Network operators link servers to switches over short fibre runs, and need a 25G SFP28 short-range optical transceiver. It plugs into a running switch, turns one 25.78 Gb/s electrical lane into 850 nm light and back, and reaches 70 m on OM3 or 100 m on OM4 multimode fibre. A technician swaps it from the aisle with one hand and no tools, between modules that stay in service. It must not come free while fibre plugs are in it, and must not let radio noise out of the switch's front. It works at 0 to 70 °C, without a fan or vents of its own.

| Need | Target or limit |
|---|---|
| Volume | 200,000 a year |
| Shell, latch and shielding, assembled | 2.50 dollars at most |
| Body in the cage (SFF-8432) | 13.55 x 8.55 mm, 47.5 from cage stop to rear; cage opening 14 x 8.95 |
| Neighbouring modules | 14.25 mm pitch |
| Cage's latch tongue | takes a triangular post 2.65 wide, 2.6 long, 0.40 to 0.75 high, 2.5 behind the stop; freed by ramps up to 5.1 wide, ending 2.95 ±0.25 behind the stop |
| Host connector (SFF-8431) | 20-contact card edge, 9.2 x 1.0 mm, 2.25 above the underside, 3.2 inside the rear; underside open from 37.1 behind the stop |
| Fibre | two LC plugs (IEC 61754-20), 6.25 apart; optical plane 9.9 behind the catch |
| Latched hold | 90 N at least |
| Insertion; extraction | 18 N; 12.5 N at most |
| Ground contact, each side, nominal cage | 4 to 9 N |
| Length ahead of the stop, latched | 10 mm at most |
| Height above the body's top, ahead of the cage | 2.10 mm at most (SFF-8432) |
| Mass | 25 g at most |
| Power | 1 W at most, at 3.3 V |

---

Positions are in mm: y runs rearward from the cage stop, z up from the body's underside.

## From the plug to the latch

**1. The neighbours set the nose's width and the handle's wire.** Two LC ports reach 11.0 across their mouths. Walls of 0.6 make 12.2. A handle leg of 0.7 wire on each side, 0.15 clear, makes 13.9, which leaves 0.35 to the next module at 14.25 pitch. Wire of 1.0 would make 14.5 and foul it.

**2. The handle is one that a plug blocks.** A pull tab beside the ports could be pulled with the fibres in, and a tab long enough to grip breaks the 10 mm limit. I use a wire bail that folds up round the nose. To open, its bar must swing down through the space in front of the ports. With a plug in place the bar lands on the plug's frame at about 60 degrees, when the release has made only 1.9 of its 2.86 stroke.

**3. A crank and a slider reach the latch.** The bail's axle lies 7.6 ahead of the stop, and the release must end 2.95 behind it. A cam on the axle would need a reach of 10.55, with no room to swing. Instead the axle has a crank of 1.9 radius, which clears the plane of the nose's underside by 0.05 at its lowest, with the axle centred in its groove; the groove's play can let it 0.05 past. A 94 degree swing drives a slider 2.86 rearward, so its ramps end 2.96 behind the stop. The handle bar is 9.7 from the axle, a lever of about five to one.

The ramps pass either side of the post. They rise at 45 degrees to 1.05 deep, then slope on at 11 degrees to 1.3, with no flat, so the cage's tongue helps to push them back. A spring of 0.25 wire gives 0.77 N/mm: 0.46 N at its fitted 5.7, and 2.7 N at 2.84. Solid is 9 x 0.25 = 2.25. With friction of 0.3 on both faces the drag is 0.6 - 0.19 = 0.4 of the tongue's force, so a 5 N tongue holds the slider with 2 N, and the spring's 2.7 N starts it back. The spring is down to 2 N after 0.86 of the way, and the 11 degree slope is 1.3 long, so the slider may stall there. A stronger spring or a steeper slope has to be worked out, then the full reset tested.

**4. The post belongs to the lower casting.** It is 0.65 high and has a base of 4.0 mm², so 90 N shears it at 23 MPa. The load crosses to the upper casting through two keys in the nose, 0.95 deep and 3.05 wide each: 90 / 5.8 = 16 MPa. Their faces slope, so the nose screws hold them down.

## Two castings and what lies between them

**5. Zinc, cast to shape.** Milling one aluminium shell for five minutes at 30 dollars an hour uses the whole 2.50. A folded sheet shell needs a separate nose and post. Hot-chamber zinc casting gives ports, post, keys and screw holes without machining, with walls from about half a millimetre. A solid zinc body would be 5.5 cm³ x 6.6 = 36 g, so both castings are shells, and the module comes to about 20 g.

**6. The seam is low, at z 1.75.** A split on the port axis would leave each port's size to the fit of two castings. With a low seam the housing holds the ports' sides, roofs and catches, and everything inside loads from below. The cover's tail hooks into the housing's side walls, which saves two screws. Four M1.4 thread-forming screws in cored holes save tapping: two in the nose with 1.85 of thread, two half-way along with 2.85.

**7. The barrels sit in a groove.** Glued barrels would need a fixture and curing time. Here each barrel's flange drops into a groove, half in the housing and half in a small cast retainer. The optical plane then lies at y 5.4, 9.9 behind the catch. A 0.6 gasket in the 0.5 gap behind the bulkhead pushes the flanges onto the groove's rear face, the way the plug's own spring pushes.

**8. Noise is stopped at the cage's mouth and at the seams.** A conductive rubber ring would drag over the cage's edge at each swap. I wrap a spring-strip collar round both castings, with six fingers on top, four on each side and two on each flange underneath. It stands 14.5 wide over the free side fingers. Force goes with the cube of thickness. I estimate 4.3 to 4.8 N a side for 0.12 strip; 0.10 would give 0.58 of that, under 4 N. A conductive bead, squeezed 0.1, closes the long seams and the joint under the retainer.

**9. Heat leaves upward.** The chip makes 0.6 W. A pedestal in the housing comes down to 1.15 above it, and a 1.5 pad fills the gap. With 3 W/m·K over 16 mm² that is 24 K/W, or about 14 K.

**10. A tube closes the handle.** The wire's ends meet in the top bar. Butt welding 0.7 wire is one more operation, and still leaves a thin bar to pull. I swage a 3.5 long stainless tube over the joint. At 12.5 N it carries 36 N·mm on a section of 0.074 mm³: about 490 MPa, too much for plastic. It costs height, so the tube is thin, 1.07 across before swaging and 1.0 after, and the bar lies so low that the sleeve rests on the nose's roof. A 1.3 tube would swage to 1.24 and stand 9.5 + 1.24 - 8.55 = 2.19 above the body even there, 0.09 too high.

## Making

- **Housing, cover, retainer:** zinc die castings, copper and matt nickel plated. The housing's die has three slides; its bays taper 0.25 degrees so that the slide draws.
- **Collar:** 301 spring strip, progressive die, then wrapped round a mandrel.
- **Bail:** hard-drawn 301 wire on a CNC former, one bend radius.
- **Sleeve:** hard-drawn 304 tube, cut, deburred, blackened.
- **Slider:** injection-moulded PA6-GF30 V0.
- **Spring:** coiled 304 wire, closed ends.
- **Board:** four-layer FR4 laminate, 1.0 thick.
- **Gaskets:** compression-moulded conductive silicone.
- **Pad and label:** die cut from filled silicone and polyester.
- **Bought:** transmit and receive subassemblies with flex tails, transceiver chip, M1.4 x 2.5 and M1.4 x 4 screws.

## Assembly

1. Stick the pad into the upturned housing.
2. Solder chip and optics to the board, stretch the port gasket over the barrels, and lay the set in.
3. Put the retainer on its peg.
4. Swage the sleeve onto the bail and lay the axle in its groove.
5. Lay in slider and spring.
6. Bond the seam gasket into the cover, hook in the tail, swing the cover shut and drive four screws.
7. Snap on the collar, stick on the label, then program and test.

## Check against the brief

| Target | Verdict |
|---|---|
| 200,000 a year | met by choice of process: cast, stamped, formed and moulded pieces |
| 2.50 dollars | not costed, which has to be done before release; served by casting to shape, cored holes, the hooked tail and the unwelded bail |
| Body 13.55 x 8.55 x 47.5 | met; plating adds up to about 0.1 at the collar, still inside the cage |
| 14.25 pitch | met with centred modules, with little to spare: 13.9, and 14.1 while the legs spring over their detents. Two handles that both shift 0.15 toward each other then still clear by 0.05; if the modules sit off centre too, the handles can touch. That stays open: the handle's side play must come down |
| Post and release | met: post 0.65 high; ramps 5.0 wide, ending at 2.96. The slider's return stays open: it may stall on the 11 degree slope |
| Card edge, open underside | met: 9.2 x 1.0, 2.25 up, 3.2 inside the rear; open from 37.1 |
| LC ports | met: 6.25 and 9.9 |
| Data rate, reach, 0 to 70 °C | to be tested |
| No release with plugs in | to be tested with real plugs |
| Radio noise, one-handed swap | to be tested |
| 90 N hold | to be tested; post and keys are lightly stressed, but the cover's neck at the stop, 5.3 mm² beside the slider's channel, sees 17 MPa plus bending, which has to be worked out first |
| 18 N in, 12.5 N out | to be tested; in the smallest cage about 7.3 N a side x 4 x 0.3 = 8.8 N of finger friction, plus the connector, which may take 3.7 N on the way out; its maker's figure has to be added |
| 4 to 9 N a side | to be tested; estimated 4.3 to 4.8 |
| 10 mm ahead of the stop | met: 9.0 |
| 2.10 above the body | met: 9.5 + 1.0 - 8.55 = 1.95, at the sleeve, and 2.05 with the axle's play taken up. At 12.5 N the thin sleeve sees about 490 MPa, so its bending strength and its grip on the wire have to be pull-tested, and real plugs' latches tried under the low bar |
| 25 g | met: about 20 |
| 1 W | to be tested; chip and optics are rated 0.72, and I expect 0.8 in all |

Weak spots still open:
- Pressed down, the open bail takes a set from about 11 N. At 10 N its legs see 10 x 8.1 / 2 / 0.0337 = 1200 MPa, and I estimate 160 MPa in the cover's feet, where zinc yields at about 220. The feet must reach further out under the legs, or the buyer say what press to allow for.
- In the largest cage the fingers press with only 2.3 to 3 N. The noise test has to include it; if it leaks, the crests must rise.
- The nose screws sit 1.07 diameters from the casting's inner edge, because the slider's channel and the feet's ribs take the room. Their stripping torque has to be tried on castings.
- The bail's last 20 degrees must be pushed shut by hand. The ramps are then back at 0.7, well short of the release at 2.95.

design.py (build123d, millimetres) builds the pieces and their assembly, and ends with product, the parts list, where each made piece names the folder of its shop programs. Its other words: bodies: what moves as one, the first standing still; joins: how the copies of a body hold; joints: a tree, each at 0 in the pose drawn; holds_by: the pair that keeps a setting, or hand, or load; flexible: thin and springy; stops: copies that meet at the end of a range; followers: pushed along until they touch; springs: their two ends; order: each copy with the way it comes from, and how far; show: about six seconds of the product at work; stands: false if it is held, hung or bolted down; mounted: what a wall, door or bench holds; bends: pressed aside as the other moves; part_of: the larger machine; in_place: wound, tied or threaded where it sits; yearly: how many are made in a year; spec: the ratings, loads, sizes and flows of such a product; turn: leaves its place by turning; tools: tool points with their payload.

FILE: design.py
"""25G SFP28 short-range optical transceiver. Housing, cover, collar and latch share one datum:
x = 0 on the centre line, y = 0 at the cage stop, z = 0 on the body's underside."""
from math import cos, radians, sin, sqrt, tan

from build123d import *


# Body: SFP module, SFF-8432
WIDTH, HEIGHT, LENGTH = 13.55, 8.55, 47.5
OPEN_Y = 37.1  # the underside is open from here to the rear
EDGE_R = 0.2
TAIL_TOP_Y, TAIL_TOP_Z, TAIL_W = 44.7, 8.15, 13.35
TAIL_LOW_Y, TAIL_LOW_Z, TAIL_R = 43.7, 1.1, 2
SKIRT_GAP, SHOULDER_Z = 12.25, 5.25  # 11.9 clear for the host's connector; the rear shoulder (INF-8074), 2 above the card
POST_Y, POST_W, POST_L, POST_H, POST_FLAT, POST_TIP = 2.5, 2.65, 2.6, 0.65, 0.8, 0.4  # latch post
LABEL_W, LABEL_L, LABEL_Y, LABEL_R, LABEL_T = 9.9, 31, 25.1, 0.4, 0.1
RECESS_DEEP, RECESS_GAP = 0.25, 0.1
PANEL_Y, PANEL_TOP, PANEL_R, PANEL_DEEP = (9.6, 34.6), 7.4, 0.5, 0.1

# Seam between housing and cover
SEAM_Z, FOOT_TOP, KEY_Z = 1.75, 0.15, -0.55
CRADLE_Y, CRADLE_Z, KEY_Y = (-7.4, -7.15, -6.85), 0.4, (-6, -1.5)
HOOK_Y, HOOK_Z, HOOK_PLAY = 36.2, (0.6, 1.05), 0.15  # the play leaves the hook's slope room for the plating
BEAD, BEAD_X, BEAD_Y, BEAD_R, GROOVE_W, GROOVE_DEEP = (0.5, 0.6, 0.2), 6.1, (5.8, 36.2), 0.8, 0.6, 0.5  # conductive gasket in the seam
BEAD_Z = SEAM_Z - GROOVE_DEEP + BEAD[1] / 2

# Nose
NOSE_W, NOSE_L, NOSE_TOP, NOSE_DROP = 13.9, 9, 9.5, 1.7
CORE_W = 12.2  # between the legs of the bail
CHEEK_Y, CHEEK_STEP_Z, CHEEK_KNEE_Z, CHEEK_TOP_Y = -6.85, 6.1, 7.1, -5.1
PRONG_Z, PRONG_CHAMFER, NOTCH_Y, RAMP_R = (3.45, 7.7), 0.3, -6.85, 2.5
FOOT_R, FOOT_CORNER, FOOT_GAP, FOOT_GAP_Y = 0.9, 0.3, 7.4, -7.3
ARROW_W, ARROW_L, ARROW_Y, ARROW_DEEP = 1.5, 1.3, -1, 0.1

# Two fibre ports: LC duplex adapter, IEC 61754-20
PORT_PITCH, PORT, AXIS_Z = 6.25, 4.69, 4.55
PORT_X = (-PORT_PITCH / 2, PORT_PITCH / 2)  # transmit, receive
CATCH_Y, CATCH_GAP, LUG_Y, LUG_Z, LUG_LEAD = -4.5, 2.75, -6.6, 8.9, (0.55, 0.3)
LATCH_W, LATCH_TOP, EAR_W, EAR_Z, WINDOW_Y = 3.5, 8.5, 4.6, 7.65, -2
BAY_END, FLOOR_END, LATCH_Z = 4.3, 0.2, (7.9, 7.75)  # the latch's slot runs on under the collar, 1 over the port
OPTICAL_Y = CATCH_Y + 9.9
BAY_DRAFT = 0.25  # the bays taper, so that the die's slide draws
MOUTH = PORT + (BAY_END + NOSE_L) * tan(radians(BAY_DRAFT))  # the port has its size half-way in
FLOOR_Z = AXIS_Z - MOUTH / 2

# Optical subassemblies and their seats
FERRULE_D, FERRULE_DEEP, SNOUT_D, LEAD_IN, BARREL_R = 1.25, 4, 2.9, 0.25, 0.2
FLANGE_D, FLANGE_Y, SEAT_PLAY, BARREL_PLAY, SEAT_LEAD = 3.8, (5.1, 5.7), 0.1, 0.05, (0.15, 0.4)
BULKHEAD_END, BARREL_D, BARREL_Y, CAN_D, CAN_END = 6.5, 5.2, (7, 10.2), 4.7, 11.2
FLEX_W, FLEX_T, FLEX_R, FLEX_RISE, FLEX_LOOP, FLEX_END = 4, 0.1, 0.5, 2.2, 1.1, 14.8
RETAINER_W, RETAINER_Z, RETAINER_STEP_Y, SEAT_Z = 10.8, (1.35, 2.2), (4.7, 5.1), 2.35
SEAT_W, BED_Z = RETAINER_W + 2 * SEAT_PLAY, RETAINER_Z[0] - SEAT_PLAY
PEG_Y, PEG_D, PEG_PLAY = 2.3, 1.3, 0.1
GASKET_T, GASKET_TOP, GASKET_SQUEEZE = 0.6, 6.9, 0.1

# Inside of the castings
INNER_W, ROOF_Z, INNER_R, DRAFT = 12, 7.5, 0.5, 1.5
COVER_FLOOR, RAIL_W, RAIL_GAP, RAIL_Y = 0.8, 11.6, 10.3, 7.6
WALL, RELIEF = 0.8, 0.3
RIB_Y, RIB_R, CRUSH_X, CRUSH_R, CRUSH = (13.8, 27), 0.7, 5.55, (0.1, 0.2), 0.03
BOSS_X, BOSS_Y, BOSS_D, BOSS_LEAD = 4.45, 18, 2.8, 0.25
FOOT_RIB_X = 3.8  # leaves the housing 0.8 of wall beside the thread of each cover screw

# Thread-forming screws: two through the cover's feet, two half-way along the seam
SCREW_X, SCREW_Y, SCREW_L, BODY_SCREW_L = 5.4, -4.6, 2.5, 4
SCREW_D, SCREW_PITCH, HEAD_D, HEAD_H, HEAD_R, CROSS = 1.4, 0.3, 2, 0.5, 0.2, (1.2, 0.3, 0.35)
SCREW_CLEAR, SINK_D, BODY_SINK, PILOT_D, PILOT_SPARE = 1.5, 2.2, 0.6, 1.25, 0.5
SCREWS = [(way * SCREW_X, SCREW_Y, HEAD_H - NOSE_DROP) for way in (-1, 1)]
BODY_SCREWS = [(way * BOSS_X, BOSS_Y, BODY_SINK) for way in (-1, 1)]

# Board with the 20-contact SFP card edge (SFF-8431)
BOARD_Z, BOARD_T, BOARD_W, BOARD_Y = 2.25, 1, 11.7, 12.7
CARD_W, CARD_END, CARD_CHAMFER, BOARD_PLAY = 9.2, LENGTH - 3.2, 0.3, 0.1
BOARD_TOP = BOARD_Z + BOARD_T
CHIP, CHIP_H, CHIP_Y = 4, 0.9, 22.6
PAD, PAD_T, PAD_R, PAD_SQUEEZE = 4, 1.5, 0.5, 0.35
PEDESTAL, PEDESTAL_Z = 4.8, BOARD_TOP + CHIP_H + PAD_T - PAD_SQUEEZE

# EMI collar
STRIP, COLLAR_END = 0.12, 8.9  # the strip's gauge gives the fingers the force that SFF-8432 asks
BEND_R = 4 * STRIP
BAND_Y, ROOT_Y, CREST_Y, TIP_L, TIP_R = 4.1, 4, 1.35, 1.05, 0.4
FLAT_RISE, SIDE_RISE, FLAT_FALL, SIDE_FALL = 0.45, 0.5, 4, 20  # the crests' height and the tips' slope: on top and underneath, and at the sides
UNDERCUT_Y, TOP_UNDERCUT_Y, TOP_UNDERCUT, LOW_UNDERCUT, SIDE_UNDERCUT = 3.45, 1.2, 0.08, 0.2, 0.4  # room for the tips when the cage presses the fingers in
STOP_Y, FLAT_STOP_Y, SIDE_STOP_Y, TRAVEL = 2.3, 3.3, 3, 0.4  # the plated ribs stop the fingers near 13.8 x 8.7, the largest SFP body
NECK_RELIEF = 0.12  # room under the band's corners, so that the plated neck doesn't prise it open
TOP_FINGERS, TOP_PITCH, TOP_FINGER_W = 6, 2.1, 1.7
SIDE_FINGERS, SIDE_PITCH, SIDE_FINGER_W = 4, 1.95, 1.45
LOW_FINGERS, LOW_PITCH, LOW_FINGER_W, LOW_X = 2, 1.8, 1.5, 4.5  # on each bottom flange
FLANGE_X = LOW_X - (LOW_PITCH + LOW_FINGER_W) / 2
TAB_X, TAB_W, TAB_Y, TAB_ANGLE, TAB_SLIT, POCKET_DEEP = 4.45, 1.4, (5.15, 6.3), 18, 0.15, 0.45

# Bail and sleeve
WIRE, WIRE_R, WIRE_GAP = 0.7, 0.7, 0.1
AXLE_Y, AXLE_Z, AXLE_PLAY, FLARE_D, FLARE_L = -7.6, 0.6, 0.2, 1.2, 0.45
BAIL_W, KNEE, BAR_HEIGHT, BAR_BACK = 13.2, 6.85, 9.4, 2.2  # the bar's height lays the sleeve on the nose's roof
CRANK_R, CRANK_LEAN, CRANK_TOP_W, CRANK_W = 1.9, 25, 5, 3.2
SWING = 94
SWELL_R, DETENT = 1.5, 0.1  # each leg springs out so far over the swell of its prong
TUBE_D, TUBE_BORE, SLEEVE_L, SLEEVE_R = 1.07, 0.8, 3.5, 0.08
SLEEVE_D = sqrt(TUBE_D**2 - TUBE_BORE**2 + WIRE**2)  # the tube, swaged onto the wire

# Slider: its ramps keep to SFF-8432 (5.1 wide at most, 45 degrees, 2.95 behind the stop when it releases)
TONGUE_W, TONGUE_Z, CAM_ANGLE = 2, (-1.6, 0.4), 15
CHANNEL_W, CHANNEL_Z, SLIDE_PLAY, SIDE_PLAY = 6.2, (-1.05, 1.35), 0.1, 0.15
CRANK_ROOM_Y, TONGUE_ROOM_Y = -5.8, -4.1
BLOCK_Y, SHOULDER_Y, SPIGOT, SPIGOT_L = (-7.15, -6.35), -3.7, 1, 2
RAMP_W, RAMP_Y, RAMP_L, RAMP_Z, LAND_LEAD = 5, 0.1, 2, (-0.35, -1.05, -1.3), 0.6
FORK_W, FORK_Y, FORK_BLEND, ANCHOR_W, ANCHOR_Y, ANCHOR_LEAD = 3.3, -1.2, 0.5, 1.7, -0.65, 0.2
SPRING_D, SPRING_WIRE, SPRING_COILS, SPRING_FREE, SPRING_Z, SPRING_ROOM = 2.1, 0.25, 7, 6.3, 0.1, 2.3
SPRING_L = ANCHOR_Y - BLOCK_Y[1]


def cam_y(swing, z):
    """Where the slider's cam face lies at height z, with the bail swung down so far."""
    crank, cam = radians(swing - CRANK_LEAN), radians(CAM_ANGLE)
    return AXLE_Y + CRANK_R * sin(crank) + WIRE / 2 / cos(cam) + (AXLE_Z - CRANK_R * cos(crank) - z) * tan(cam)


STROKE = cam_y(SWING, 0) - cam_y(0, 0)
CUT, ON_FLOOR = Mode.SUBTRACT, (Align.CENTER, Align.CENTER, Align.MIN)


def side(points, plane=Plane.YZ):
    """A closed outline on a plane; a third number rounds that corner."""
    with BuildSketch(plane) as sketch:
        with BuildLine():
            Polyline([p[:2] for p in points], close=True)
        make_face()
        for u, v, radius in (p for p in points if len(p) == 3):
            fillet(sketch.vertices().sort_by_distance((u, v))[0], radius)
    return sketch.sketch


def block(width, y, z, x=0, mode=Mode.ADD):
    """A box between two y and two z."""
    with Locations((x, sum(y) / 2, sum(z) / 2)):
        Box(width, y[1] - y[0], z[1] - z[0], mode=mode)


def across(y):
    """The plane of x and z at y; it faces the front."""
    return Plane.XZ.offset(-y)


def below_seam(play=0):
    """The cover's side of the seam, seen from the side."""
    front, low = -NOSE_L - 1, -NOSE_DROP - 1
    return side([(front, low), (HOOK_Y - play, low), (HOOK_Y - play, HOOK_Z[0]), (OPEN_Y - play, HOOK_Z[1]),
                 (OPEN_Y - play, SEAM_Z), (KEY_Y[1] + SEAM_Z - KEY_Z, SEAM_Z), (KEY_Y[1], KEY_Z), (KEY_Y[0], KEY_Z),
                 (CRADLE_Y[2], CRADLE_Z), (CRADLE_Y[1], CRADLE_Z), (CRADLE_Y[0], FOOT_TOP), (front, FOOT_TOP)])


def bosses(z, play=0):
    """The outline of the two screw bosses, which run out to the side walls and key the board."""
    with BuildSketch(Plane.XY.offset(z)) as sketch, Locations([(way * (BOSS_X + 1), BOSS_Y) for way in (-1, 1)]):
        SlotCenterToCenter(2, BOSS_D + 2 * play)
    return sketch.sketch


def bead_path(z):
    """The seam gasket's way: along one side, across under the retainer, and back along the other."""
    with BuildLine(Plane.XY.offset(z)) as path:
        FilletPolyline((-BEAD_X, BEAD_Y[1]), (-BEAD_X, BEAD_Y[0]), (BEAD_X, BEAD_Y[0]), (BEAD_X, BEAD_Y[1]), radius=BEAD_R)
    return path.line


def body():
    """The part of both castings that goes into the cage, necked for the collar."""
    with BuildPart() as part:
        extrude(side([(COLLAR_END, 0), (TAIL_LOW_Y, 0), (LENGTH, TAIL_LOW_Z, TAIL_R), (LENGTH, TAIL_TOP_Z),
                      (TAIL_TOP_Y, HEIGHT), (COLLAR_END, HEIGHT)]), WIDTH / 2, both=True)
        half = [(WIDTH / 2, 0), (WIDTH / 2, TAIL_TOP_Y), (TAIL_W / 2, LENGTH)]
        extrude(side(half + [(-x, y) for x, y in half[::-1]], Plane.XY), 2 * HEIGHT, both=True, mode=Mode.INTERSECT)
        rim = [e for e in part.edges() if abs(e.center().X) > TAIL_W / 2 - EDGE_R and e.center().Y > COLLAR_END + 1 and abs(e.center().Y - TAIL_TOP_Y) > EDGE_R]
        fillet(rim + [part.edges().sort_by_distance((0, LENGTH, TAIL_TOP_Z))[0]], EDGE_R)
        for start, end, top in ((0, TOP_UNDERCUT_Y, TOP_UNDERCUT), (TOP_UNDERCUT_Y, UNDERCUT_Y, 0)):
            with BuildSketch(across(end)), Locations((0, (HEIGHT + LOW_UNDERCUT - top) / 2)):
                RectangleRounded(WIDTH - 2 * (STRIP + SIDE_UNDERCUT), HEIGHT - 2 * STRIP - LOW_UNDERCUT - top, BEND_R)
            extrude(amount=end - start)
        # The band bears on the neck's top, low on its sides, and with the tips of its flanges
        wide = WIDTH / 2 - STRIP
        half = [(FLANGE_X, STRIP), (wide, STRIP + NECK_RELIEF, BEND_R), (wide, SEAM_Z), (wide - NECK_RELIEF, HEIGHT - STRIP, BEND_R)]
        extrude(side(half + [(-p[0], *p[1:]) for p in half[::-1]], across(COLLAR_END)), COLLAR_END - UNDERCUT_Y, dir=(0, -1, 0))
        # A rib under each row of fingers
        for along, size, length, rise, edge in (((1, 0, 0), HEIGHT, WIDTH, FLAT_RISE, FLAT_STOP_Y), ((0, 0, 1), WIDTH, HEIGHT, SIDE_RISE, SIDE_STOP_Y)):
            neck = size / 2 - STRIP
            half = [(STOP_Y, neck + rise - TRAVEL), (edge, neck + rise - TRAVEL), (UNDERCUT_Y, neck)]
            extrude(side(half + [(y, -u) for y, u in half[::-1]], Plane((0, 0, HEIGHT / 2), (0, 1, 0), along)), length / 2 - 1, both=True)
    return part.part


def bay():
    """The room for one LC plug, its latch and the latch's ears, drafted toward the mouth."""
    def lean(y):
        return (y + NOSE_L) * tan(radians(BAY_DRAFT))

    front, sky, run, rise = -NOSE_L, NOSE_TOP + 1, *LUG_LEAD
    port = [(front, FLOOR_Z), (BAY_END, FLOOR_Z + lean(BAY_END)), (BAY_END, FLOOR_Z + MOUTH - lean(BAY_END)), (front, FLOOR_Z + MOUTH)]
    latch = [(front, AXIS_Z), (BAY_END, AXIS_Z), (BAY_END, LATCH_Z[1]), (0, LATCH_Z[0]), (WINDOW_Y, LATCH_TOP), (front, LATCH_TOP)]
    ears = [(front, EAR_Z), (WINDOW_Y, EAR_Z + lean(WINDOW_Y)), (WINDOW_Y, sky), (CATCH_Y, sky), (CATCH_Y, LUG_Z), (LUG_Y + run, LUG_Z),
            (LUG_Y - run, LUG_Z + 2 * rise), (front, LUG_Z + 2 * rise)]
    with BuildPart() as part:
        for width, outline in ((MOUTH, port), (LATCH_W, latch), (EAR_W, ears)):
            with BuildPart():
                extrude(side(outline), width / 2, both=True)
                wide, narrow = width / 2, width / 2 - lean(BAY_END)
                extrude(side([(-wide, front), (wide, front), (narrow, BAY_END), (-narrow, BAY_END)], Plane.XY), sky, both=True, mode=Mode.INTERSECT)
        block(CATCH_GAP, (front, CATCH_Y), (LATCH_TOP, sky))
    return part.part


def barrel_seat():
    """The room for a barrel's snout and flange, about the barrel's axis; the flange's groove has a lead-in."""
    front, rear, (lead, deep) = FLANGE_Y[0] - SEAT_PLAY, FLANGE_Y[1], SEAT_LEAD
    with BuildPart() as part:
        for diameter, start, end in ((SNOUT_D + BARREL_PLAY, BAY_END - 1, BULKHEAD_END + 1), (FLANGE_D + SEAT_PLAY, front, rear)):
            with BuildSketch(across(end)):
                Circle(diameter / 2)
            extrude(amount=end - start)
        extrude(side([(front - lead, 0), (front, -deep), (rear, -deep), (rear + lead, 0), (rear, deep), (front, deep)]), (FLANGE_D + 2 * SEAT_PLAY) / 2, both=True)
    return part.part

def make_housing():
    with BuildPart() as part:
        # Nose: two cheeks behind the bail's legs, and the core with its prongs between them
        stop_y = AXLE_Y + WIRE / 2
        extrude(side([(CHEEK_Y, -NOSE_DROP), (0, -NOSE_DROP), (0, NOSE_TOP), (CHEEK_TOP_Y, NOSE_TOP), (stop_y, CHEEK_KNEE_Z),
                      (stop_y, CHEEK_STEP_Z), (CHEEK_Y, CHEEK_STEP_Z)]), NOSE_W / 2, both=True)
        fillet([e for f in part.faces().filter_by(Axis.X) for e in f.edges() if e.center().Z > 0 and e.center().Y < -1], EDGE_R)
        with BuildSketch(Plane.YZ) as core:
            with BuildLine():
                Polyline((-NOSE_L, PRONG_Z[1]), (-NOSE_L, PRONG_Z[0] + PRONG_CHAMFER), (-NOSE_L + PRONG_CHAMFER, PRONG_Z[0]),
                         (NOTCH_Y, PRONG_Z[0]), (NOTCH_Y, FLOOR_Z + (NOTCH_Y + NOSE_L) * tan(radians(BAY_DRAFT))), (-NOSE_L, FLOOR_Z),
                         (-NOSE_L, -NOSE_DROP), (0, -NOSE_DROP), (0, NOSE_TOP), (LUG_Y, NOSE_TOP))
                RadiusArc((LUG_Y, NOSE_TOP), (-NOSE_L, PRONG_Z[1]), RAMP_R)
            make_face()
        extrude(amount=CORE_W / 2, both=True)
        # The outer prongs swell in front of the bail's legs, and click it shut
        reach = SWELL_R + WIRE / 2
        with BuildPart():
            with Locations([(way * (BAIL_W / 2 - reach + DETENT), AXLE_Y - sqrt(reach**2 - (reach - DETENT)**2), PRONG_Z[0]) for way in (-1, 1)]):
                Cylinder(SWELL_R, NOSE_TOP, align=ON_FLOOR)
            extrude(core.sketch, NOSE_W, both=True, mode=Mode.INTERSECT)
        add(body())
        extrude(below_seam(), NOSE_W, both=True, mode=CUT)

        # LC bays with their catches, windows and direction arrows
        for x, way in zip(PORT_X, (-1, 1)):
            with Locations((x, 0, 0)):
                add(bay(), mode=CUT)
            base = ARROW_Y - way * ARROW_L / 2
            extrude(side([(x - ARROW_W / 2, base), (x + ARROW_W / 2, base), (x, base + way * ARROW_L)], Plane.XY.offset(NOSE_TOP)),
                    ARROW_DEEP, both=True, mode=CUT)

        # Label recess, side panels, pockets for the collar's tabs
        with BuildSketch(Plane.XY.offset(HEIGHT)), Locations((0, LABEL_Y)):
            RectangleRounded(LABEL_W + 2 * RECESS_GAP, LABEL_L + 2 * RECESS_GAP, LABEL_R + RECESS_GAP)
        extrude(amount=-RECESS_DEEP, mode=CUT)
        panel = [(PANEL_Y[0], 0), (PANEL_Y[1], 0), (PANEL_Y[1], PANEL_TOP, PANEL_R), (PANEL_Y[0], PANEL_TOP, PANEL_R)]
        for way in (-1, 1):
            extrude(side(panel, Plane.YZ.offset(way * WIDTH / 2)), PANEL_DEEP, both=True, mode=CUT)
            block(TAB_W + 2 * TAB_SLIT, (TAB_Y[0], TAB_Y[1] + TAB_SLIT), (HEIGHT - STRIP - POCKET_DEEP, HEIGHT), way * TAB_X, CUT)

        # The hollow leaves a rear wall, the rear shoulder, a pedestal over the chip, ribs that keep the board down, and two bosses
        foot, slope = BOARD_TOP + BOARD_PLAY, tan(radians(DRAFT))
        with BuildPart(mode=CUT) as hollow:
            for width, start in ((INNER_W, BULKHEAD_END - AXIS_Z * slope), (SKIRT_GAP, HOOK_Y + WALL / 2)):
                with BuildSketch(), Locations((0, start)):
                    Rectangle(width, LENGTH, align=(Align.CENTER, Align.MIN))
                extrude(amount=ROOF_Z, taper=DRAFT)
            for y, z in ((HOOK_Y, foot), (LENGTH - WALL, SHOULDER_Z)):
                lean = (ROOF_Z - z) * slope
                extrude(side([(y, z), (y + WALL, z), (y + WALL + lean, ROOF_Z), (y - lean, ROOF_Z)]), WIDTH, both=True, mode=CUT)
            with BuildSketch(Plane.XY.offset(ROOF_Z)), Locations((0, CHIP_Y)):
                RectangleRounded(PEDESTAL, PEDESTAL, INNER_R)
            extrude(amount=PEDESTAL_Z - ROOF_Z, taper=2 * DRAFT, mode=CUT)
            fillet([e for f in hollow.faces().group_by(Axis.Z)[-1] for e in f.edges() if e.center().Y < LENGTH], INNER_R)
            with BuildSketch(Plane.XY.offset(foot)), Locations([(way * INNER_W / 2, y) for way in (-1, 1) for y in RIB_Y]):
                Circle(RIB_R)
            extrude(amount=ROOF_Z, taper=-DRAFT, mode=CUT)
            with BuildPart(mode=CUT) as posts:
                extrude(bosses(SEAM_Z), ROOF_Z, taper=-DRAFT)
                chamfer(posts.edges().group_by(Axis.Z)[0], BOSS_LEAD)
        block(RAIL_GAP, (HOOK_Y - 1, OPEN_Y + 1), (BOARD_Z, BOARD_TOP + RELIEF), mode=CUT)
        # Crush points pinch the board's edges onto the cover's rails
        with Locations([(way * CRUSH_X, y, BOARD_TOP - CRUSH) for way in (-1, 1) for y in (*RIB_Y, HOOK_Y + WALL / 2)]):
            Cone(*CRUSH_R, BOARD_PLAY + CRUSH, align=ON_FLOOR)

        # The opening for the cover's gussets and the retainer, the retainer's peg, and the upper half of the barrels' seats
        block(SEAT_W, (KEY_Y[1] - SEAT_PLAY, FLOOR_END), (KEY_Z, BED_Z + SEAT_PLAY), mode=CUT)
        block(SEAT_W, (FLOOR_END, BAY_END), (0, SEAT_Z), mode=CUT)
        block(SEAT_W, (BAY_END, BULKHEAD_END + 1), (0, AXIS_Z), mode=CUT)
        with BuildSketch(Plane.XY.offset(RETAINER_Z[0] + SEAT_PLAY)), Locations((0, PEG_Y)):
            Circle(PEG_D / 2)
        extrude(amount=SEAT_Z - RETAINER_Z[0], taper=-DRAFT)
        with Locations([(x, 0, AXIS_Z) for x in PORT_X]):
            add(barrel_seat(), mode=CUT)

        # Under the nose: room for the slider and the feet's ribs, the slider's stop, the spring's groove and anchor, the axle's groove
        block(CHANNEL_W, (-NOSE_L, FLOOR_END), (KEY_Z, CHANNEL_Z[1]), mode=CUT)
        block(2 * (FOOT_RIB_X + SEAT_PLAY), (AXLE_Y, FLOOR_END), (KEY_Z, CHANNEL_Z[1]), mode=CUT)
        block(RAMP_W, (BLOCK_Y[1] + STROKE + RELIEF, 0), (0, CHANNEL_Z[1]))
        block(SPRING_ROOM, (BLOCK_Y[1], ANCHOR_Y), (0, SPRING_Z + SPRING_ROOM / 2), mode=CUT)
        low = CHANNEL_Z[0] + SLIDE_PLAY
        extrude(side([(ANCHOR_Y, 0), (ANCHOR_Y, low + ANCHOR_LEAD), (ANCHOR_Y + ANCHOR_LEAD, low), (0, low), (0, 0)]), ANCHOR_W / 2, both=True)
        for diameter, x, half in ((WIRE + AXLE_PLAY, 0, CORE_W / 2), (FLARE_D, -CORE_W / 2, FLARE_L), (FLARE_D, CORE_W / 2, FLARE_L)):
            with BuildSketch(Plane.YZ.offset(x)), Locations((AXLE_Y, AXLE_Z - 1)):
                SlotCenterToCenter(2, diameter, rotation=90)
            extrude(amount=half, both=True, mode=CUT)

        # The screws' cored holes
        for seats, length in ((SCREWS, SCREW_L), (BODY_SCREWS, BODY_SCREW_L)):
            with Locations(seats):
                Cylinder(PILOT_D / 2, length + PILOT_SPARE, align=ON_FLOOR, mode=CUT)
    return part.part


def make_cover():
    with BuildPart() as part:
        # Two feet under the nose; their rear face is the cage stop
        gap, corner = FOOT_GAP / 2, FOOT_CORNER
        half = [(NOSE_W / 2, 0), (NOSE_W / 2, -NOSE_L, corner), (gap, -NOSE_L, corner), (gap, FOOT_GAP_Y, corner)]
        extrude(side(half + [(-p[0], *p[1:]) for p in half[::-1]], Plane.XY), NOSE_DROP, both=True)
        extrude(side([(-NOSE_L, -NOSE_DROP, FOOT_R), (0, -NOSE_DROP), (0, SEAM_Z), (-NOSE_L, SEAM_Z)]), NOSE_W, both=True, mode=Mode.INTERSECT)
        add(body())
        extrude(below_seam(HOOK_PLAY), NOSE_W, both=True, mode=Mode.INTERSECT)

        # Rails that lap inside the housing and carry the board; the floor, with two bosses; the gasket's groove
        block(RAIL_W, (RAIL_Y, OPEN_Y - HOOK_PLAY), (SEAM_Z, BOARD_Z))
        block(RAIL_GAP, (RAIL_Y, OPEN_Y), (BOARD_Z - RELIEF, BOARD_Z), mode=CUT)
        with BuildPart(mode=CUT):
            with BuildSketch(Plane.XY.offset(BOARD_Z - RELIEF)), Locations((0, RAIL_Y - INNER_R)):
                RectangleRounded(RAIL_GAP, HOOK_Y - WALL - RAIL_Y + INNER_R, INNER_R, align=(Align.CENTER, Align.MIN))
            extrude(amount=COVER_FLOOR - BOARD_Z + RELIEF, taper=DRAFT)
            extrude(bosses(SEAM_Z, RELIEF), -SEAM_Z, taper=-DRAFT, mode=CUT)
        extrude(bosses(SEAM_Z, RELIEF), BOARD_Z, mode=CUT)
        with BuildSketch(across(BEAD_Y[1])), Locations((-BEAD_X, SEAM_Z)):
            Rectangle(GROOVE_W, 2 * GROOVE_DEEP)
        sweep(path=bead_path(SEAM_Z), mode=CUT)

        # The bed under the retainer; gussets over the neck; a rib along each foot, which takes the push of the open bail
        step = SEAM_Z - SEAT_PLAY
        extrude(side([(FLOOR_END, BED_Z), (RETAINER_STEP_Y[0] + SEAT_PLAY, BED_Z), (RETAINER_STEP_Y[1] + SEAT_PLAY, step), (RAIL_Y, step),
                      (RAIL_Y, BOARD_Z), (FLOOR_END, BOARD_Z)]), SEAT_W / 2, both=True, mode=CUT)
        extrude(side([(KEY_Y[1], KEY_Z), (KEY_Y[1] + BED_Z - KEY_Z, BED_Z), (KEY_Y[1], BED_Z)]), RETAINER_W / 2, both=True)
        block(2 * FOOT_RIB_X, (CRADLE_Y[1], KEY_Y[1]), (KEY_Z, BED_Z))

        # Screw holes, sunk from below
        for seats, face in ((SCREWS, -NOSE_DROP), (BODY_SCREWS, 0)):
            with Locations([Location((x, y, face), (180, 0, 0)) for x, y, _ in seats]):
                CounterBoreHole(SCREW_CLEAR / 2, SINK_D / 2, seats[0][2] - face)

        # The slider's channel, with room for crank, tongue and ramps
        block(CHANNEL_W, (-NOSE_L, FLOOR_END), (CHANNEL_Z[0], BOARD_Z), mode=CUT)
        block(CHANNEL_W, (-NOSE_L, CRANK_ROOM_Y), (-NOSE_DROP, 0), mode=CUT)
        block(TONGUE_W + 3 * SIDE_PLAY, (-NOSE_L, TONGUE_ROOM_Y), (-NOSE_DROP, 0), mode=CUT)
        inner, outer = FORK_W / 2 - RELIEF, CHANNEL_W / 2
        for way in (-1, 1):
            block(outer - inner, (RAMP_Y - RAMP_L - RELIEF, 0), (-NOSE_DROP, 0), way * (inner + outer) / 2, CUT)

        # The land between the collar's flanges, with a lead-in for the slider's ramps, and the latch post on it
        extrude(side([(FLOOR_END, STRIP + LOW_UNDERCUT), (FLOOR_END + LAND_LEAD, 0), (COLLAR_END, 0), (COLLAR_END, COVER_FLOOR),
                      (FLOOR_END, COVER_FLOOR)]), FLANGE_X - RELIEF, both=True)
        with BuildPart():
            extrude(side([(-POST_W / 2, POST_Y), (POST_W / 2, POST_Y), (POST_TIP / 2, POST_Y + POST_L),
                          (-POST_TIP / 2, POST_Y + POST_L)], Plane.XY), POST_H, both=True)
            extrude(side([(POST_Y, 0), (POST_Y, -POST_H), (POST_Y + POST_FLAT, -POST_H), (POST_Y + POST_L, 0)]), POST_W, both=True, mode=Mode.INTERSECT)
    return part.part


def make_retainer():
    # The floor of both bays under the barrels, and the lower half of their seats; the seam gasket presses it up against the housing
    front, wall, (low, top) = FLOOR_END + SEAT_PLAY, BAY_END + SEAT_PLAY, RETAINER_Z
    with BuildPart() as part:
        extrude(side([(front, low), (RETAINER_STEP_Y[0], low), (RETAINER_STEP_Y[1], SEAM_Z), (BULKHEAD_END, SEAM_Z), (BULKHEAD_END, AXIS_Z),
                      (wall, AXIS_Z), (wall, top), (front, top)]), RETAINER_W / 2, both=True)
        draft(part.faces().filter_by(Axis.X) + part.faces().filter_by(Axis.Y), Plane.XY.offset(AXIS_Z), DRAFT / 2)
        chamfer(part.edges().group_by(Axis.Z)[-1].sort_by(Axis.Y)[-1], SEAT_LEAD[0])
        with Locations([(x, 0, AXIS_Z) for x in PORT_X]):
            add(barrel_seat(), mode=CUT)
        with BuildSketch(Plane.XY.offset(low)), Locations((0, PEG_Y)):
            Circle((PEG_D + PEG_PLAY) / 2)
        extrude(amount=top - low, taper=-DRAFT, mode=CUT)
    return part.part


def make_port_gasket():
    # Squeezed between the bulkhead and the barrels' shoulders, it draws their flanges home and shuts every slit round the retainer
    low = SEAM_Z - SEAT_PLAY - GASKET_SQUEEZE
    half = [(INNER_W / 2 - z * tan(radians(DRAFT)) + GASKET_SQUEEZE, z, INNER_R) for z in (low, GASKET_TOP)]
    with BuildPart() as part:
        extrude(side(half + [(-p[0], *p[1:]) for p in half[::-1]], across(BARREL_Y[0])), GASKET_T, dir=(0, -1, 0))
        with BuildSketch(across(BARREL_Y[0])), Locations([(x, AXIS_Z) for x in PORT_X]):
            Circle((SNOUT_D - GASKET_SQUEEZE) / 2)
        extrude(amount=GASKET_T, mode=CUT)
    return part.part


def make_seam_gasket():
    with BuildPart() as part:
        with BuildSketch(across(BEAD_Y[1])), Locations((-BEAD_X, BEAD_Z)):
            RectangleRounded(*BEAD)
        sweep(path=bead_path(BEAD_Z))
    return part.part


def finger(width, rise, fall):
    """One spring finger of the collar, on a face at z = 0."""
    mid, tip_y, drop = -STRIP / 2, CREST_Y - TIP_L * cos(radians(fall)), TIP_L * sin(radians(fall))
    with BuildPart() as part:
        with BuildSketch(Plane.YZ):
            with BuildLine():
                FilletPolyline((BAND_Y, mid), (ROOT_Y, mid), (CREST_Y, rise + mid), (tip_y, rise - drop + mid), radius=BEND_R + STRIP / 2)
                offset(amount=STRIP / 2, side=Side.BOTH, kind=Kind.INTERSECTION)
            make_face()
        extrude(amount=width / 2, both=True)
        extrude(side([(-width / 2, BAND_Y), (-width / 2, tip_y, TIP_R), (width / 2, tip_y, TIP_R), (width / 2, BAND_Y)], Plane.XY),
                1, both=True, mode=Mode.INTERSECT)
    return part.part


def make_collar():
    rows = [(Location((0, 0, HEIGHT)), TOP_FINGERS, TOP_PITCH, TOP_FINGER_W, FLAT_RISE, FLAT_FALL)]
    for way in (-1, 1):
        rows.append((Location((way * WIDTH / 2, 0, HEIGHT / 2), (0, way * 90, 0)), SIDE_FINGERS, SIDE_PITCH, SIDE_FINGER_W, SIDE_RISE, SIDE_FALL))
        rows.append((Location((way * LOW_X, 0, 0), (0, 180, 0)), LOW_FINGERS, LOW_PITCH, LOW_FINGER_W, FLAT_RISE, FLAT_FALL))
    with BuildPart() as part:
        with BuildSketch(across(COLLAR_END)):
            with Locations((0, HEIGHT / 2)):
                RectangleRounded(WIDTH, HEIGHT, BEND_R + STRIP)
                RectangleRounded(WIDTH - 2 * STRIP, HEIGHT - 2 * STRIP, BEND_R, mode=CUT)
            Rectangle(2 * FLANGE_X, 1, mode=CUT)
        extrude(amount=COLLAR_END - BAND_Y)
        for face, count, pitch, width, rise, fall in rows:
            with Locations(face):
                with GridLocations(pitch, 0, count, 1):
                    add(finger(width, rise, fall))
                with Locations((0, BAND_Y)), GridLocations(pitch, 0, count - 1, 1):
                    Cylinder((pitch - width) / 2, 4 * STRIP, mode=CUT)
        # Two tabs that dip into the housing's pockets
        for x in (-TAB_X, TAB_X):
            block(TAB_W + 2 * TAB_SLIT, (TAB_Y[0] - TAB_SLIT, TAB_Y[1] + TAB_SLIT), (HEIGHT - 1, HEIGHT), x, CUT)
            block(TAB_W, (TAB_Y[1], TAB_Y[1] + TAB_SLIT), (HEIGHT - STRIP, HEIGHT), x)
            with Locations(Location((x, TAB_Y[1], HEIGHT), (TAB_ANGLE, 0, 0))):
                Box(TAB_W, TAB_Y[1] - TAB_Y[0], STRIP, align=(Align.CENTER, Align.MAX, Align.MAX))
    return part.part


def bail_corners():
    """The wire from one end, under the sleeve, round to the other; the axle lies on x."""
    lean = radians(CRANK_LEAN)
    half = [(WIRE_GAP / 2, BAR_BACK, BAR_HEIGHT), (BAIL_W / 2, BAR_BACK, BAR_HEIGHT), (BAIL_W / 2, 0, KNEE), (BAIL_W / 2, 0, 0),
            (CRANK_TOP_W / 2, 0, 0), (CRANK_W / 2, -CRANK_R * sin(lean), -CRANK_R * cos(lean))]
    return half + [(-x, y, z) for x, y, z in half[::-1]]


def make_bail():
    with BuildPart() as part:
        with BuildLine() as path:
            FilletPolyline(bail_corners(), radius=WIRE_R)
        with BuildSketch(Plane(bail_corners()[0], z_dir=(1, 0, 0))):
            Circle(WIRE / 2)
        sweep(path=path.wire())
    return part.part


def make_sleeve():
    # Blackened steel, not plastic: swaged over both ends of the wire, it closes the frame in place of a butt weld
    with BuildPart() as part:
        with BuildSketch(Plane.YZ):
            Circle(SLEEVE_D / 2)
            Circle(WIRE / 2, mode=CUT)
        extrude(amount=SLEEVE_L / 2, both=True)
        fillet(part.edges().filter_by(GeomType.CIRCLE).group_by(SortBy.RADIUS)[-1], SLEEVE_R)
    return part.part

def make_slider():
    low, top, wide = CHANNEL_Z[0] + SLIDE_PLAY, -SLIDE_PLAY, CHANNEL_W - 2 * SIDE_PLAY
    with BuildPart() as part:
        # A fork that holds the spring and ends in two ramps, either side of the post
        half = [(wide / 2, BLOCK_Y[0]), (wide / 2, SHOULDER_Y), (RAMP_W / 2, SHOULDER_Y + FORK_BLEND), (RAMP_W / 2, RAMP_Y), (FORK_W / 2, RAMP_Y),
                (FORK_W / 2, FORK_Y), (SPRING_ROOM / 2, FORK_Y - FORK_BLEND), (SPRING_ROOM / 2, BLOCK_Y[1])]
        extrude(side(half + [(-x, y) for x, y in half[::-1]], Plane.XY.offset(low)), top - low, dir=(0, 0, 1))
        # Behind their 45 degrees the ramps slope on, with no flat, so that the cage's tongue helps to push them back
        tip, knee, heel = RAMP_Z
        for way in (-1, 1):
            block((RAMP_W - FORK_W) / 2, (RAMP_Y - RAMP_L, RAMP_Y), (heel, low), way * (RAMP_W + FORK_W) / 4)
        extrude(side([(RAMP_Y, tip), (RAMP_Y - tip + knee, knee), (RAMP_Y - RAMP_L, heel), (RAMP_Y, heel)]), RAMP_W, both=True, mode=CUT)
        # The block that the spring presses on, with a spigot inside the coil
        block(wide, BLOCK_Y, (top, CHANNEL_Z[1] - SLIDE_PLAY))
        block(SPIGOT, (BLOCK_Y[1], BLOCK_Y[1] + SPIGOT_L), (SPRING_Z - SPIGOT / 2, SPRING_Z + SPIGOT / 2))
        # The tongue, on whose sloping face the crank bears
        tongue = [(cam_y(0, z), z) for z in TONGUE_Z] + [(BLOCK_Y[0], z) for z in TONGUE_Z[::-1]]
        extrude(side(tongue), TONGUE_W / 2, both=True)
    return part.part


def make_spring():
    with BuildPart() as part:
        with BuildSketch():
            Circle(SPRING_D / 2)
            Circle(SPRING_D / 2 - SPRING_WIRE, mode=CUT)
        extrude(amount=SPRING_L)
    return part.part


def make_board():
    wide, card, shoulder = BOARD_W / 2, CARD_W / 2, OPEN_Y
    half = [(wide, BOARD_Y), (wide, shoulder), (card, shoulder, INNER_R), (card, CARD_END - CARD_CHAMFER), (card - CARD_CHAMFER, CARD_END)]
    with BuildPart() as part:
        extrude(side(half + [(-p[0], *p[1:]) for p in half[::-1]], Plane.XY), BOARD_T, dir=(0, 0, 1))
        extrude(bosses(0, BOARD_PLAY), BOARD_T, mode=CUT)
    return part.part


def make_optics():
    # A bought LC subassembly about its own axis: lens barrel, TO-46 can and flex tail
    front, drop = OPTICAL_Y - FERRULE_DEEP, BOARD_TOP - AXIS_Z + FLEX_T / 2
    bore, snout, flange, barrel, can = (d / 2 for d in (FERRULE_D, SNOUT_D, FLANGE_D, BARREL_D, CAN_D))
    with BuildPart() as part:
        revolve(side([(0, OPTICAL_Y), (bore, OPTICAL_Y), (bore, front + LEAD_IN), (bore + LEAD_IN, front), (snout, front, LEAD_IN),
                      (snout, FLANGE_Y[0]), (flange, FLANGE_Y[0]), (flange, FLANGE_Y[1]), (snout, FLANGE_Y[1]), (snout, BARREL_Y[0]),
                      (barrel, BARREL_Y[0], BARREL_R), (barrel, BARREL_Y[1]), (can, BARREL_Y[1]), (can, CAN_END), (0, CAN_END)], Plane.XY), Axis.Y)
        with BuildSketch(Plane.YZ):
            with BuildLine():
                y = CAN_END + FLEX_T / 2
                FilletPolyline((y, drop), (y, FLEX_RISE), (y + FLEX_LOOP, FLEX_RISE), (y + FLEX_LOOP, drop), (FLEX_END, drop), radius=FLEX_R)
                offset(amount=FLEX_T / 2, side=Side.BOTH, kind=Kind.INTERSECTION)
            make_face()
        extrude(amount=FLEX_W / 2, both=True)
    return part.part


def make_chip():
    with BuildPart() as part:
        Box(CHIP, CHIP, CHIP_H, align=ON_FLOOR)
    return part.part


def make_pad():
    with BuildPart() as part:
        with BuildSketch():
            RectangleRounded(PAD, PAD, PAD_R)
        extrude(amount=PAD_T)
    return part.part


def make_label():
    with BuildPart() as part:
        with BuildSketch():
            RectangleRounded(LABEL_W, LABEL_L, LABEL_R)
        extrude(amount=LABEL_T)
    return part.part


def make_screw(length):
    with BuildPart() as part:
        Cylinder(HEAD_D / 2, HEAD_H, align=ON_FLOOR)
        fillet(part.edges().group_by(Axis.Z)[-1], HEAD_R)
        with Locations((0, 0, HEAD_H)):
            for turn in (0, 90):
                Box(CROSS[0], CROSS[1], 2 * CROSS[2], rotation=(0, 0, turn), mode=CUT)
        Cylinder(SCREW_D / 2, length, align=(Align.CENTER, Align.CENTER, Align.MAX))
        chamfer(part.edges().group_by(Axis.Z)[0], SCREW_PITCH / 2)
    return part.part


def at(x=0, y=0, z=0):
    """A point of the datum in the product's frame, whose floor lies under the nose."""
    return (x, y, z + NOSE_DROP)


if __name__ == "__main__":
    optics, screw, body_screw = make_optics(), make_screw(SCREW_L), make_screw(BODY_SCREW_L)
    assembly = Compound(children=[
        Location(at()) * make_housing(),  # Housing-1
        Location(at()) * make_cover(),  # Cover-1
        Location(at()) * make_collar(),  # EMI spring collar-1
        Location(at()) * make_retainer(),  # Optics retainer-1
        Location(at()) * make_slider(),  # Release slider-1
        Location(at(0, BLOCK_Y[1], SPRING_Z), (-90, 0, 0)) * make_spring(),  # Return spring-1
        Location(at(0, AXLE_Y, AXLE_Z)) * make_bail(),  # Bail-1
        Location(at(0, AXLE_Y + BAR_BACK, AXLE_Z + BAR_HEIGHT)) * make_sleeve(),  # Grip sleeve-1
        Location(at(z=BOARD_Z)) * make_board(),  # Circuit board-1
        Location(at(PORT_X[0], 0, AXIS_Z)) * optics,  # Transmitter-1
        Location(at(PORT_X[1], 0, AXIS_Z)) * optics,  # Receiver-1
        Location(at(0, CHIP_Y, BOARD_TOP)) * make_chip(),  # Transceiver chip-1
        Location(at(0, CHIP_Y, BOARD_TOP + CHIP_H)) * make_pad(),  # Thermal pad-1
        Location(at(0, LABEL_Y, HEIGHT - RECESS_DEEP)) * make_label(),  # Label-1
        Location(at()) * make_port_gasket(),  # Port gasket-1
        Location(at()) * make_seam_gasket(),  # Seam gasket-1
        *[Location(at(*seat), (180, 0, 0)) * screw for seat in SCREWS],  # Cover screw
        *[Location(at(*seat), (180, 0, 0)) * body_screw for seat in BODY_SCREWS],  # Body screw
    ])

CAST_FINISH = "#96969a matt nickel"
X_AXIS, DOWN, UP = [1, 0, 0], [0, 0, -1], [0, 0, 1]
AXLE = at(0, AXLE_Y, AXLE_Z)
product = {
    "name": "25G SFP28 SR optical transceiver",
    "yearly": 200000,
    "pieces": {
        "Housing": {"folder": "housing", "material": "zinc", "finish": CAST_FINISH},
        "Cover": {"folder": "cover", "material": "zinc", "finish": CAST_FINISH},
        "EMI spring collar": {"folder": "collar", "material": "stainless spring steel 301", "finish": "polished stainless steel", "flexible": True},
        "Optics retainer": {"folder": "retainer", "material": "zinc", "finish": CAST_FINISH},
        "Release slider": {"folder": "slider", "material": "PA6-GF30 V0", "finish": "black plastic"},
        # The spring's wire is hard drawn, to spring temper
        "Return spring": {"folder": "spring", "material": "stainless steel 304", "finish": "stainless steel"},
        "Bail": {"folder": "bail", "material": "stainless spring steel 301", "finish": "polished stainless steel", "flexible": True},
        # The sleeve is needle tube, hard drawn as it is sold
        "Grip sleeve": {"folder": "sleeve", "material": "stainless steel 304", "finish": "blackened steel"},
        "Circuit board": {"folder": "board", "material": "FR4", "finish": "green"},
        # The pad's silicone is filled with ceramic
        "Thermal pad": {"folder": "pad", "material": "silicone", "finish": "light blue rubber"},
        # Both gaskets are filled with nickel-graphite, and conduct
        "Port gasket": {"folder": "port_gasket", "material": "silicone", "finish": "dark grey rubber"},
        "Seam gasket": {"folder": "seam_gasket", "material": "silicone", "finish": "dark grey rubber"},
        "Label": {"folder": "label", "material": "PET", "finish": "white plastic"},
        "Transmitter": {"bought": "LC TOSA with flex tail, 850 nm VCSEL, 25 Gb/s, 0.02 W", "material": "PPSU", "finish": "#c8861e plastic", "grams": 0.45},
        "Receiver": {"bought": "LC ROSA with flex tail, 850 nm PIN and TIA, 25 Gb/s, 3.3 V 0.1 W", "material": "PPSU", "finish": "#c8861e plastic", "grams": 0.45},
        "Transceiver chip": {"bought": "25G transceiver chip (CDR, VCSEL driver, limiting amplifier), QFN-24 4 x 4, 3.3 V 0.6 W", "finish": "black plastic", "grams": 0.04},
        **{name: {"bought": f"thread-forming precision screw M1.4 x {length}, JCIS No. 0 pan head 2 x 0.5, cross recess", "material": "stainless steel 420",
                  "finish": "stainless steel", "grams": grams, "threads": [{"male": True, "d": SCREW_D, "pitch": -SCREW_PITCH, "from": [0, 0, 0], "to": [0, 0, -length]}]}
           for name, length, grams in (("Cover screw", SCREW_L, 0.04), ("Body screw", BODY_SCREW_L, 0.06))},
    },
    "bodies": {"frame": ["Housing-1"], "bail": ["Bail-1", "Grip sleeve-1"], "slider": ["Release slider-1"]},
    # The seam gasket is bonded into its groove. The sleeve is drawn without the swage's marks; label and pad hold by their own tack
    "joins": [["Grip sleeve-1", "Bail-1", "crimp"], ["EMI spring collar-1", "Cover-1", "snap"], ["Label-1", "Housing-1", "glue"],
              ["Thermal pad-1", "Housing-1", "glue"], ["Seam gasket-1", "Cover-1", "glue"],
              *[[part, "Circuit board-1", "solder"] for part in ("Transmitter-1", "Receiver-1", "Transceiver chip-1")]],
    "joints": [{"name": "bail", "type": "hinge", "on": "frame", "moves": "bail", "at": AXLE, "axis": X_AXIS, "range": [0, SWING], "holds_by": ["Bail-1", "Housing-1"]},
               {"name": "release", "type": "slide", "on": "frame", "moves": "slider", "at": at(0, BLOCK_Y[1], SPRING_Z), "axis": [0, 1, 0], "range": [0, STROKE]}],
    "stops": [{"joint": "bail", "at": 0, "between": ["Bail-1", "Housing-1"]}, {"joint": "bail", "at": SWING, "between": ["Bail-1", "Cover-1"]}],
    "followers": [{"joint": "release", "between": ["Release slider-1", "Bail-1"], "toward": -1}],
    "bends": [["Bail-1", "Housing-1"]],
    "springs": [{"copy": "Return spring-1", "from": ["slider", at(0, BLOCK_Y[1], SPRING_Z)], "to": ["frame", at(0, ANCHOR_Y, SPRING_Z)]}],
    "order": [
        {"put": ["Housing-1"]},
        {"put": ["Thermal pad-1"], "from": DOWN, "travel": 10},
        {"group": "electronics", "steps": [{"put": ["Circuit board-1"]}, {"put": ["Transceiver chip-1"], "from": UP, "travel": 5},
                                           {"put": ["Transmitter-1", "Receiver-1"], "from": UP, "travel": 8},
                                           {"put": ["Port gasket-1"], "from": [0, -1, 0], "travel": 8}]},
        {"put": ["@electronics"], "from": DOWN, "travel": 12},
        {"put": ["Optics retainer-1"], "from": DOWN, "travel": 8},
        # One end of the wire is sprung aside; the sleeve is pushed onto it, drawn back over the joint and swaged
        {"group": "handle", "steps": [{"put": ["Bail-1"]}, {"put": ["Grip sleeve-1"], "from": X_AXIS, "travel": BAIL_W}]},
        {"put": ["@handle"], "turn": {"at": AXLE, "axis": X_AXIS, "angle": 90}, "from": DOWN, "travel": 8},
        {"group": "actuator", "steps": [{"put": ["Release slider-1"]}, {"put": ["Return spring-1"], "from": [0, 1, 0], "travel": 8}]},
        {"put": ["@actuator"], "path": [[0, 0.5, 0], [0, 0, -5]]},
        {"group": "lid", "steps": [{"put": ["Cover-1"]}, {"put": ["Seam gasket-1"], "from": UP, "travel": 3}]},
        {"put": ["@lid"], "turn": {"at": at(0, OPEN_Y - HOOK_PLAY, -1), "axis": X_AXIS, "angle": 4}, "path": [[0, -1.5, -0.1], [0, 0, -8]]},
        {"put": ["Cover screw-1", "Cover screw-2", "Body screw-1", "Body screw-2"], "from": DOWN, "travel": 8},
        # The collar is sprung open and lowered over the body; it snaps shut under the cover, with its tabs in the cover's pockets
        {"put": ["EMI spring collar-1"], "in_place": "opened"},
        {"put": ["Label-1"], "from": UP, "travel": 3},
    ],
    "show": [{"move": {"bail": SWING}, "seconds": 2.5}, {"move": {"bail": SWING}, "seconds": 1}, {"move": {"bail": 0}, "seconds": 2.5}],
    # The module isn't bolted down: the switch's cage holds it, by the latch post
    "stands": False, "mounted": ["Housing-1"], "part_of": "network switch",
    "spec": {
        "size": [LENGTH + NOSE_L, WIDTH + 2 * SIDE_RISE, None], "grams": 20, "volts": 3.3, "watts": 0.8,
        "mates": [["Housing-1", "SFP module"], ["Housing-1", "LC adapter"]],
        "swap": {"pull": [0, -1, 0], "grip": "Bail-1", "release": "bail", "tools": False},
        "work": [{"drive": "bail", "by": "finger", "out": "release", "travel": 2.8, "newtons": 5}],
        # SFF-8432: the latch post holds 90 N
        "loads": [{"on": "Cover-1", "newtons": 90, "way": [0, 1, 0], "at": at(0, POST_Y, -POST_H / 2)}],
    },
}
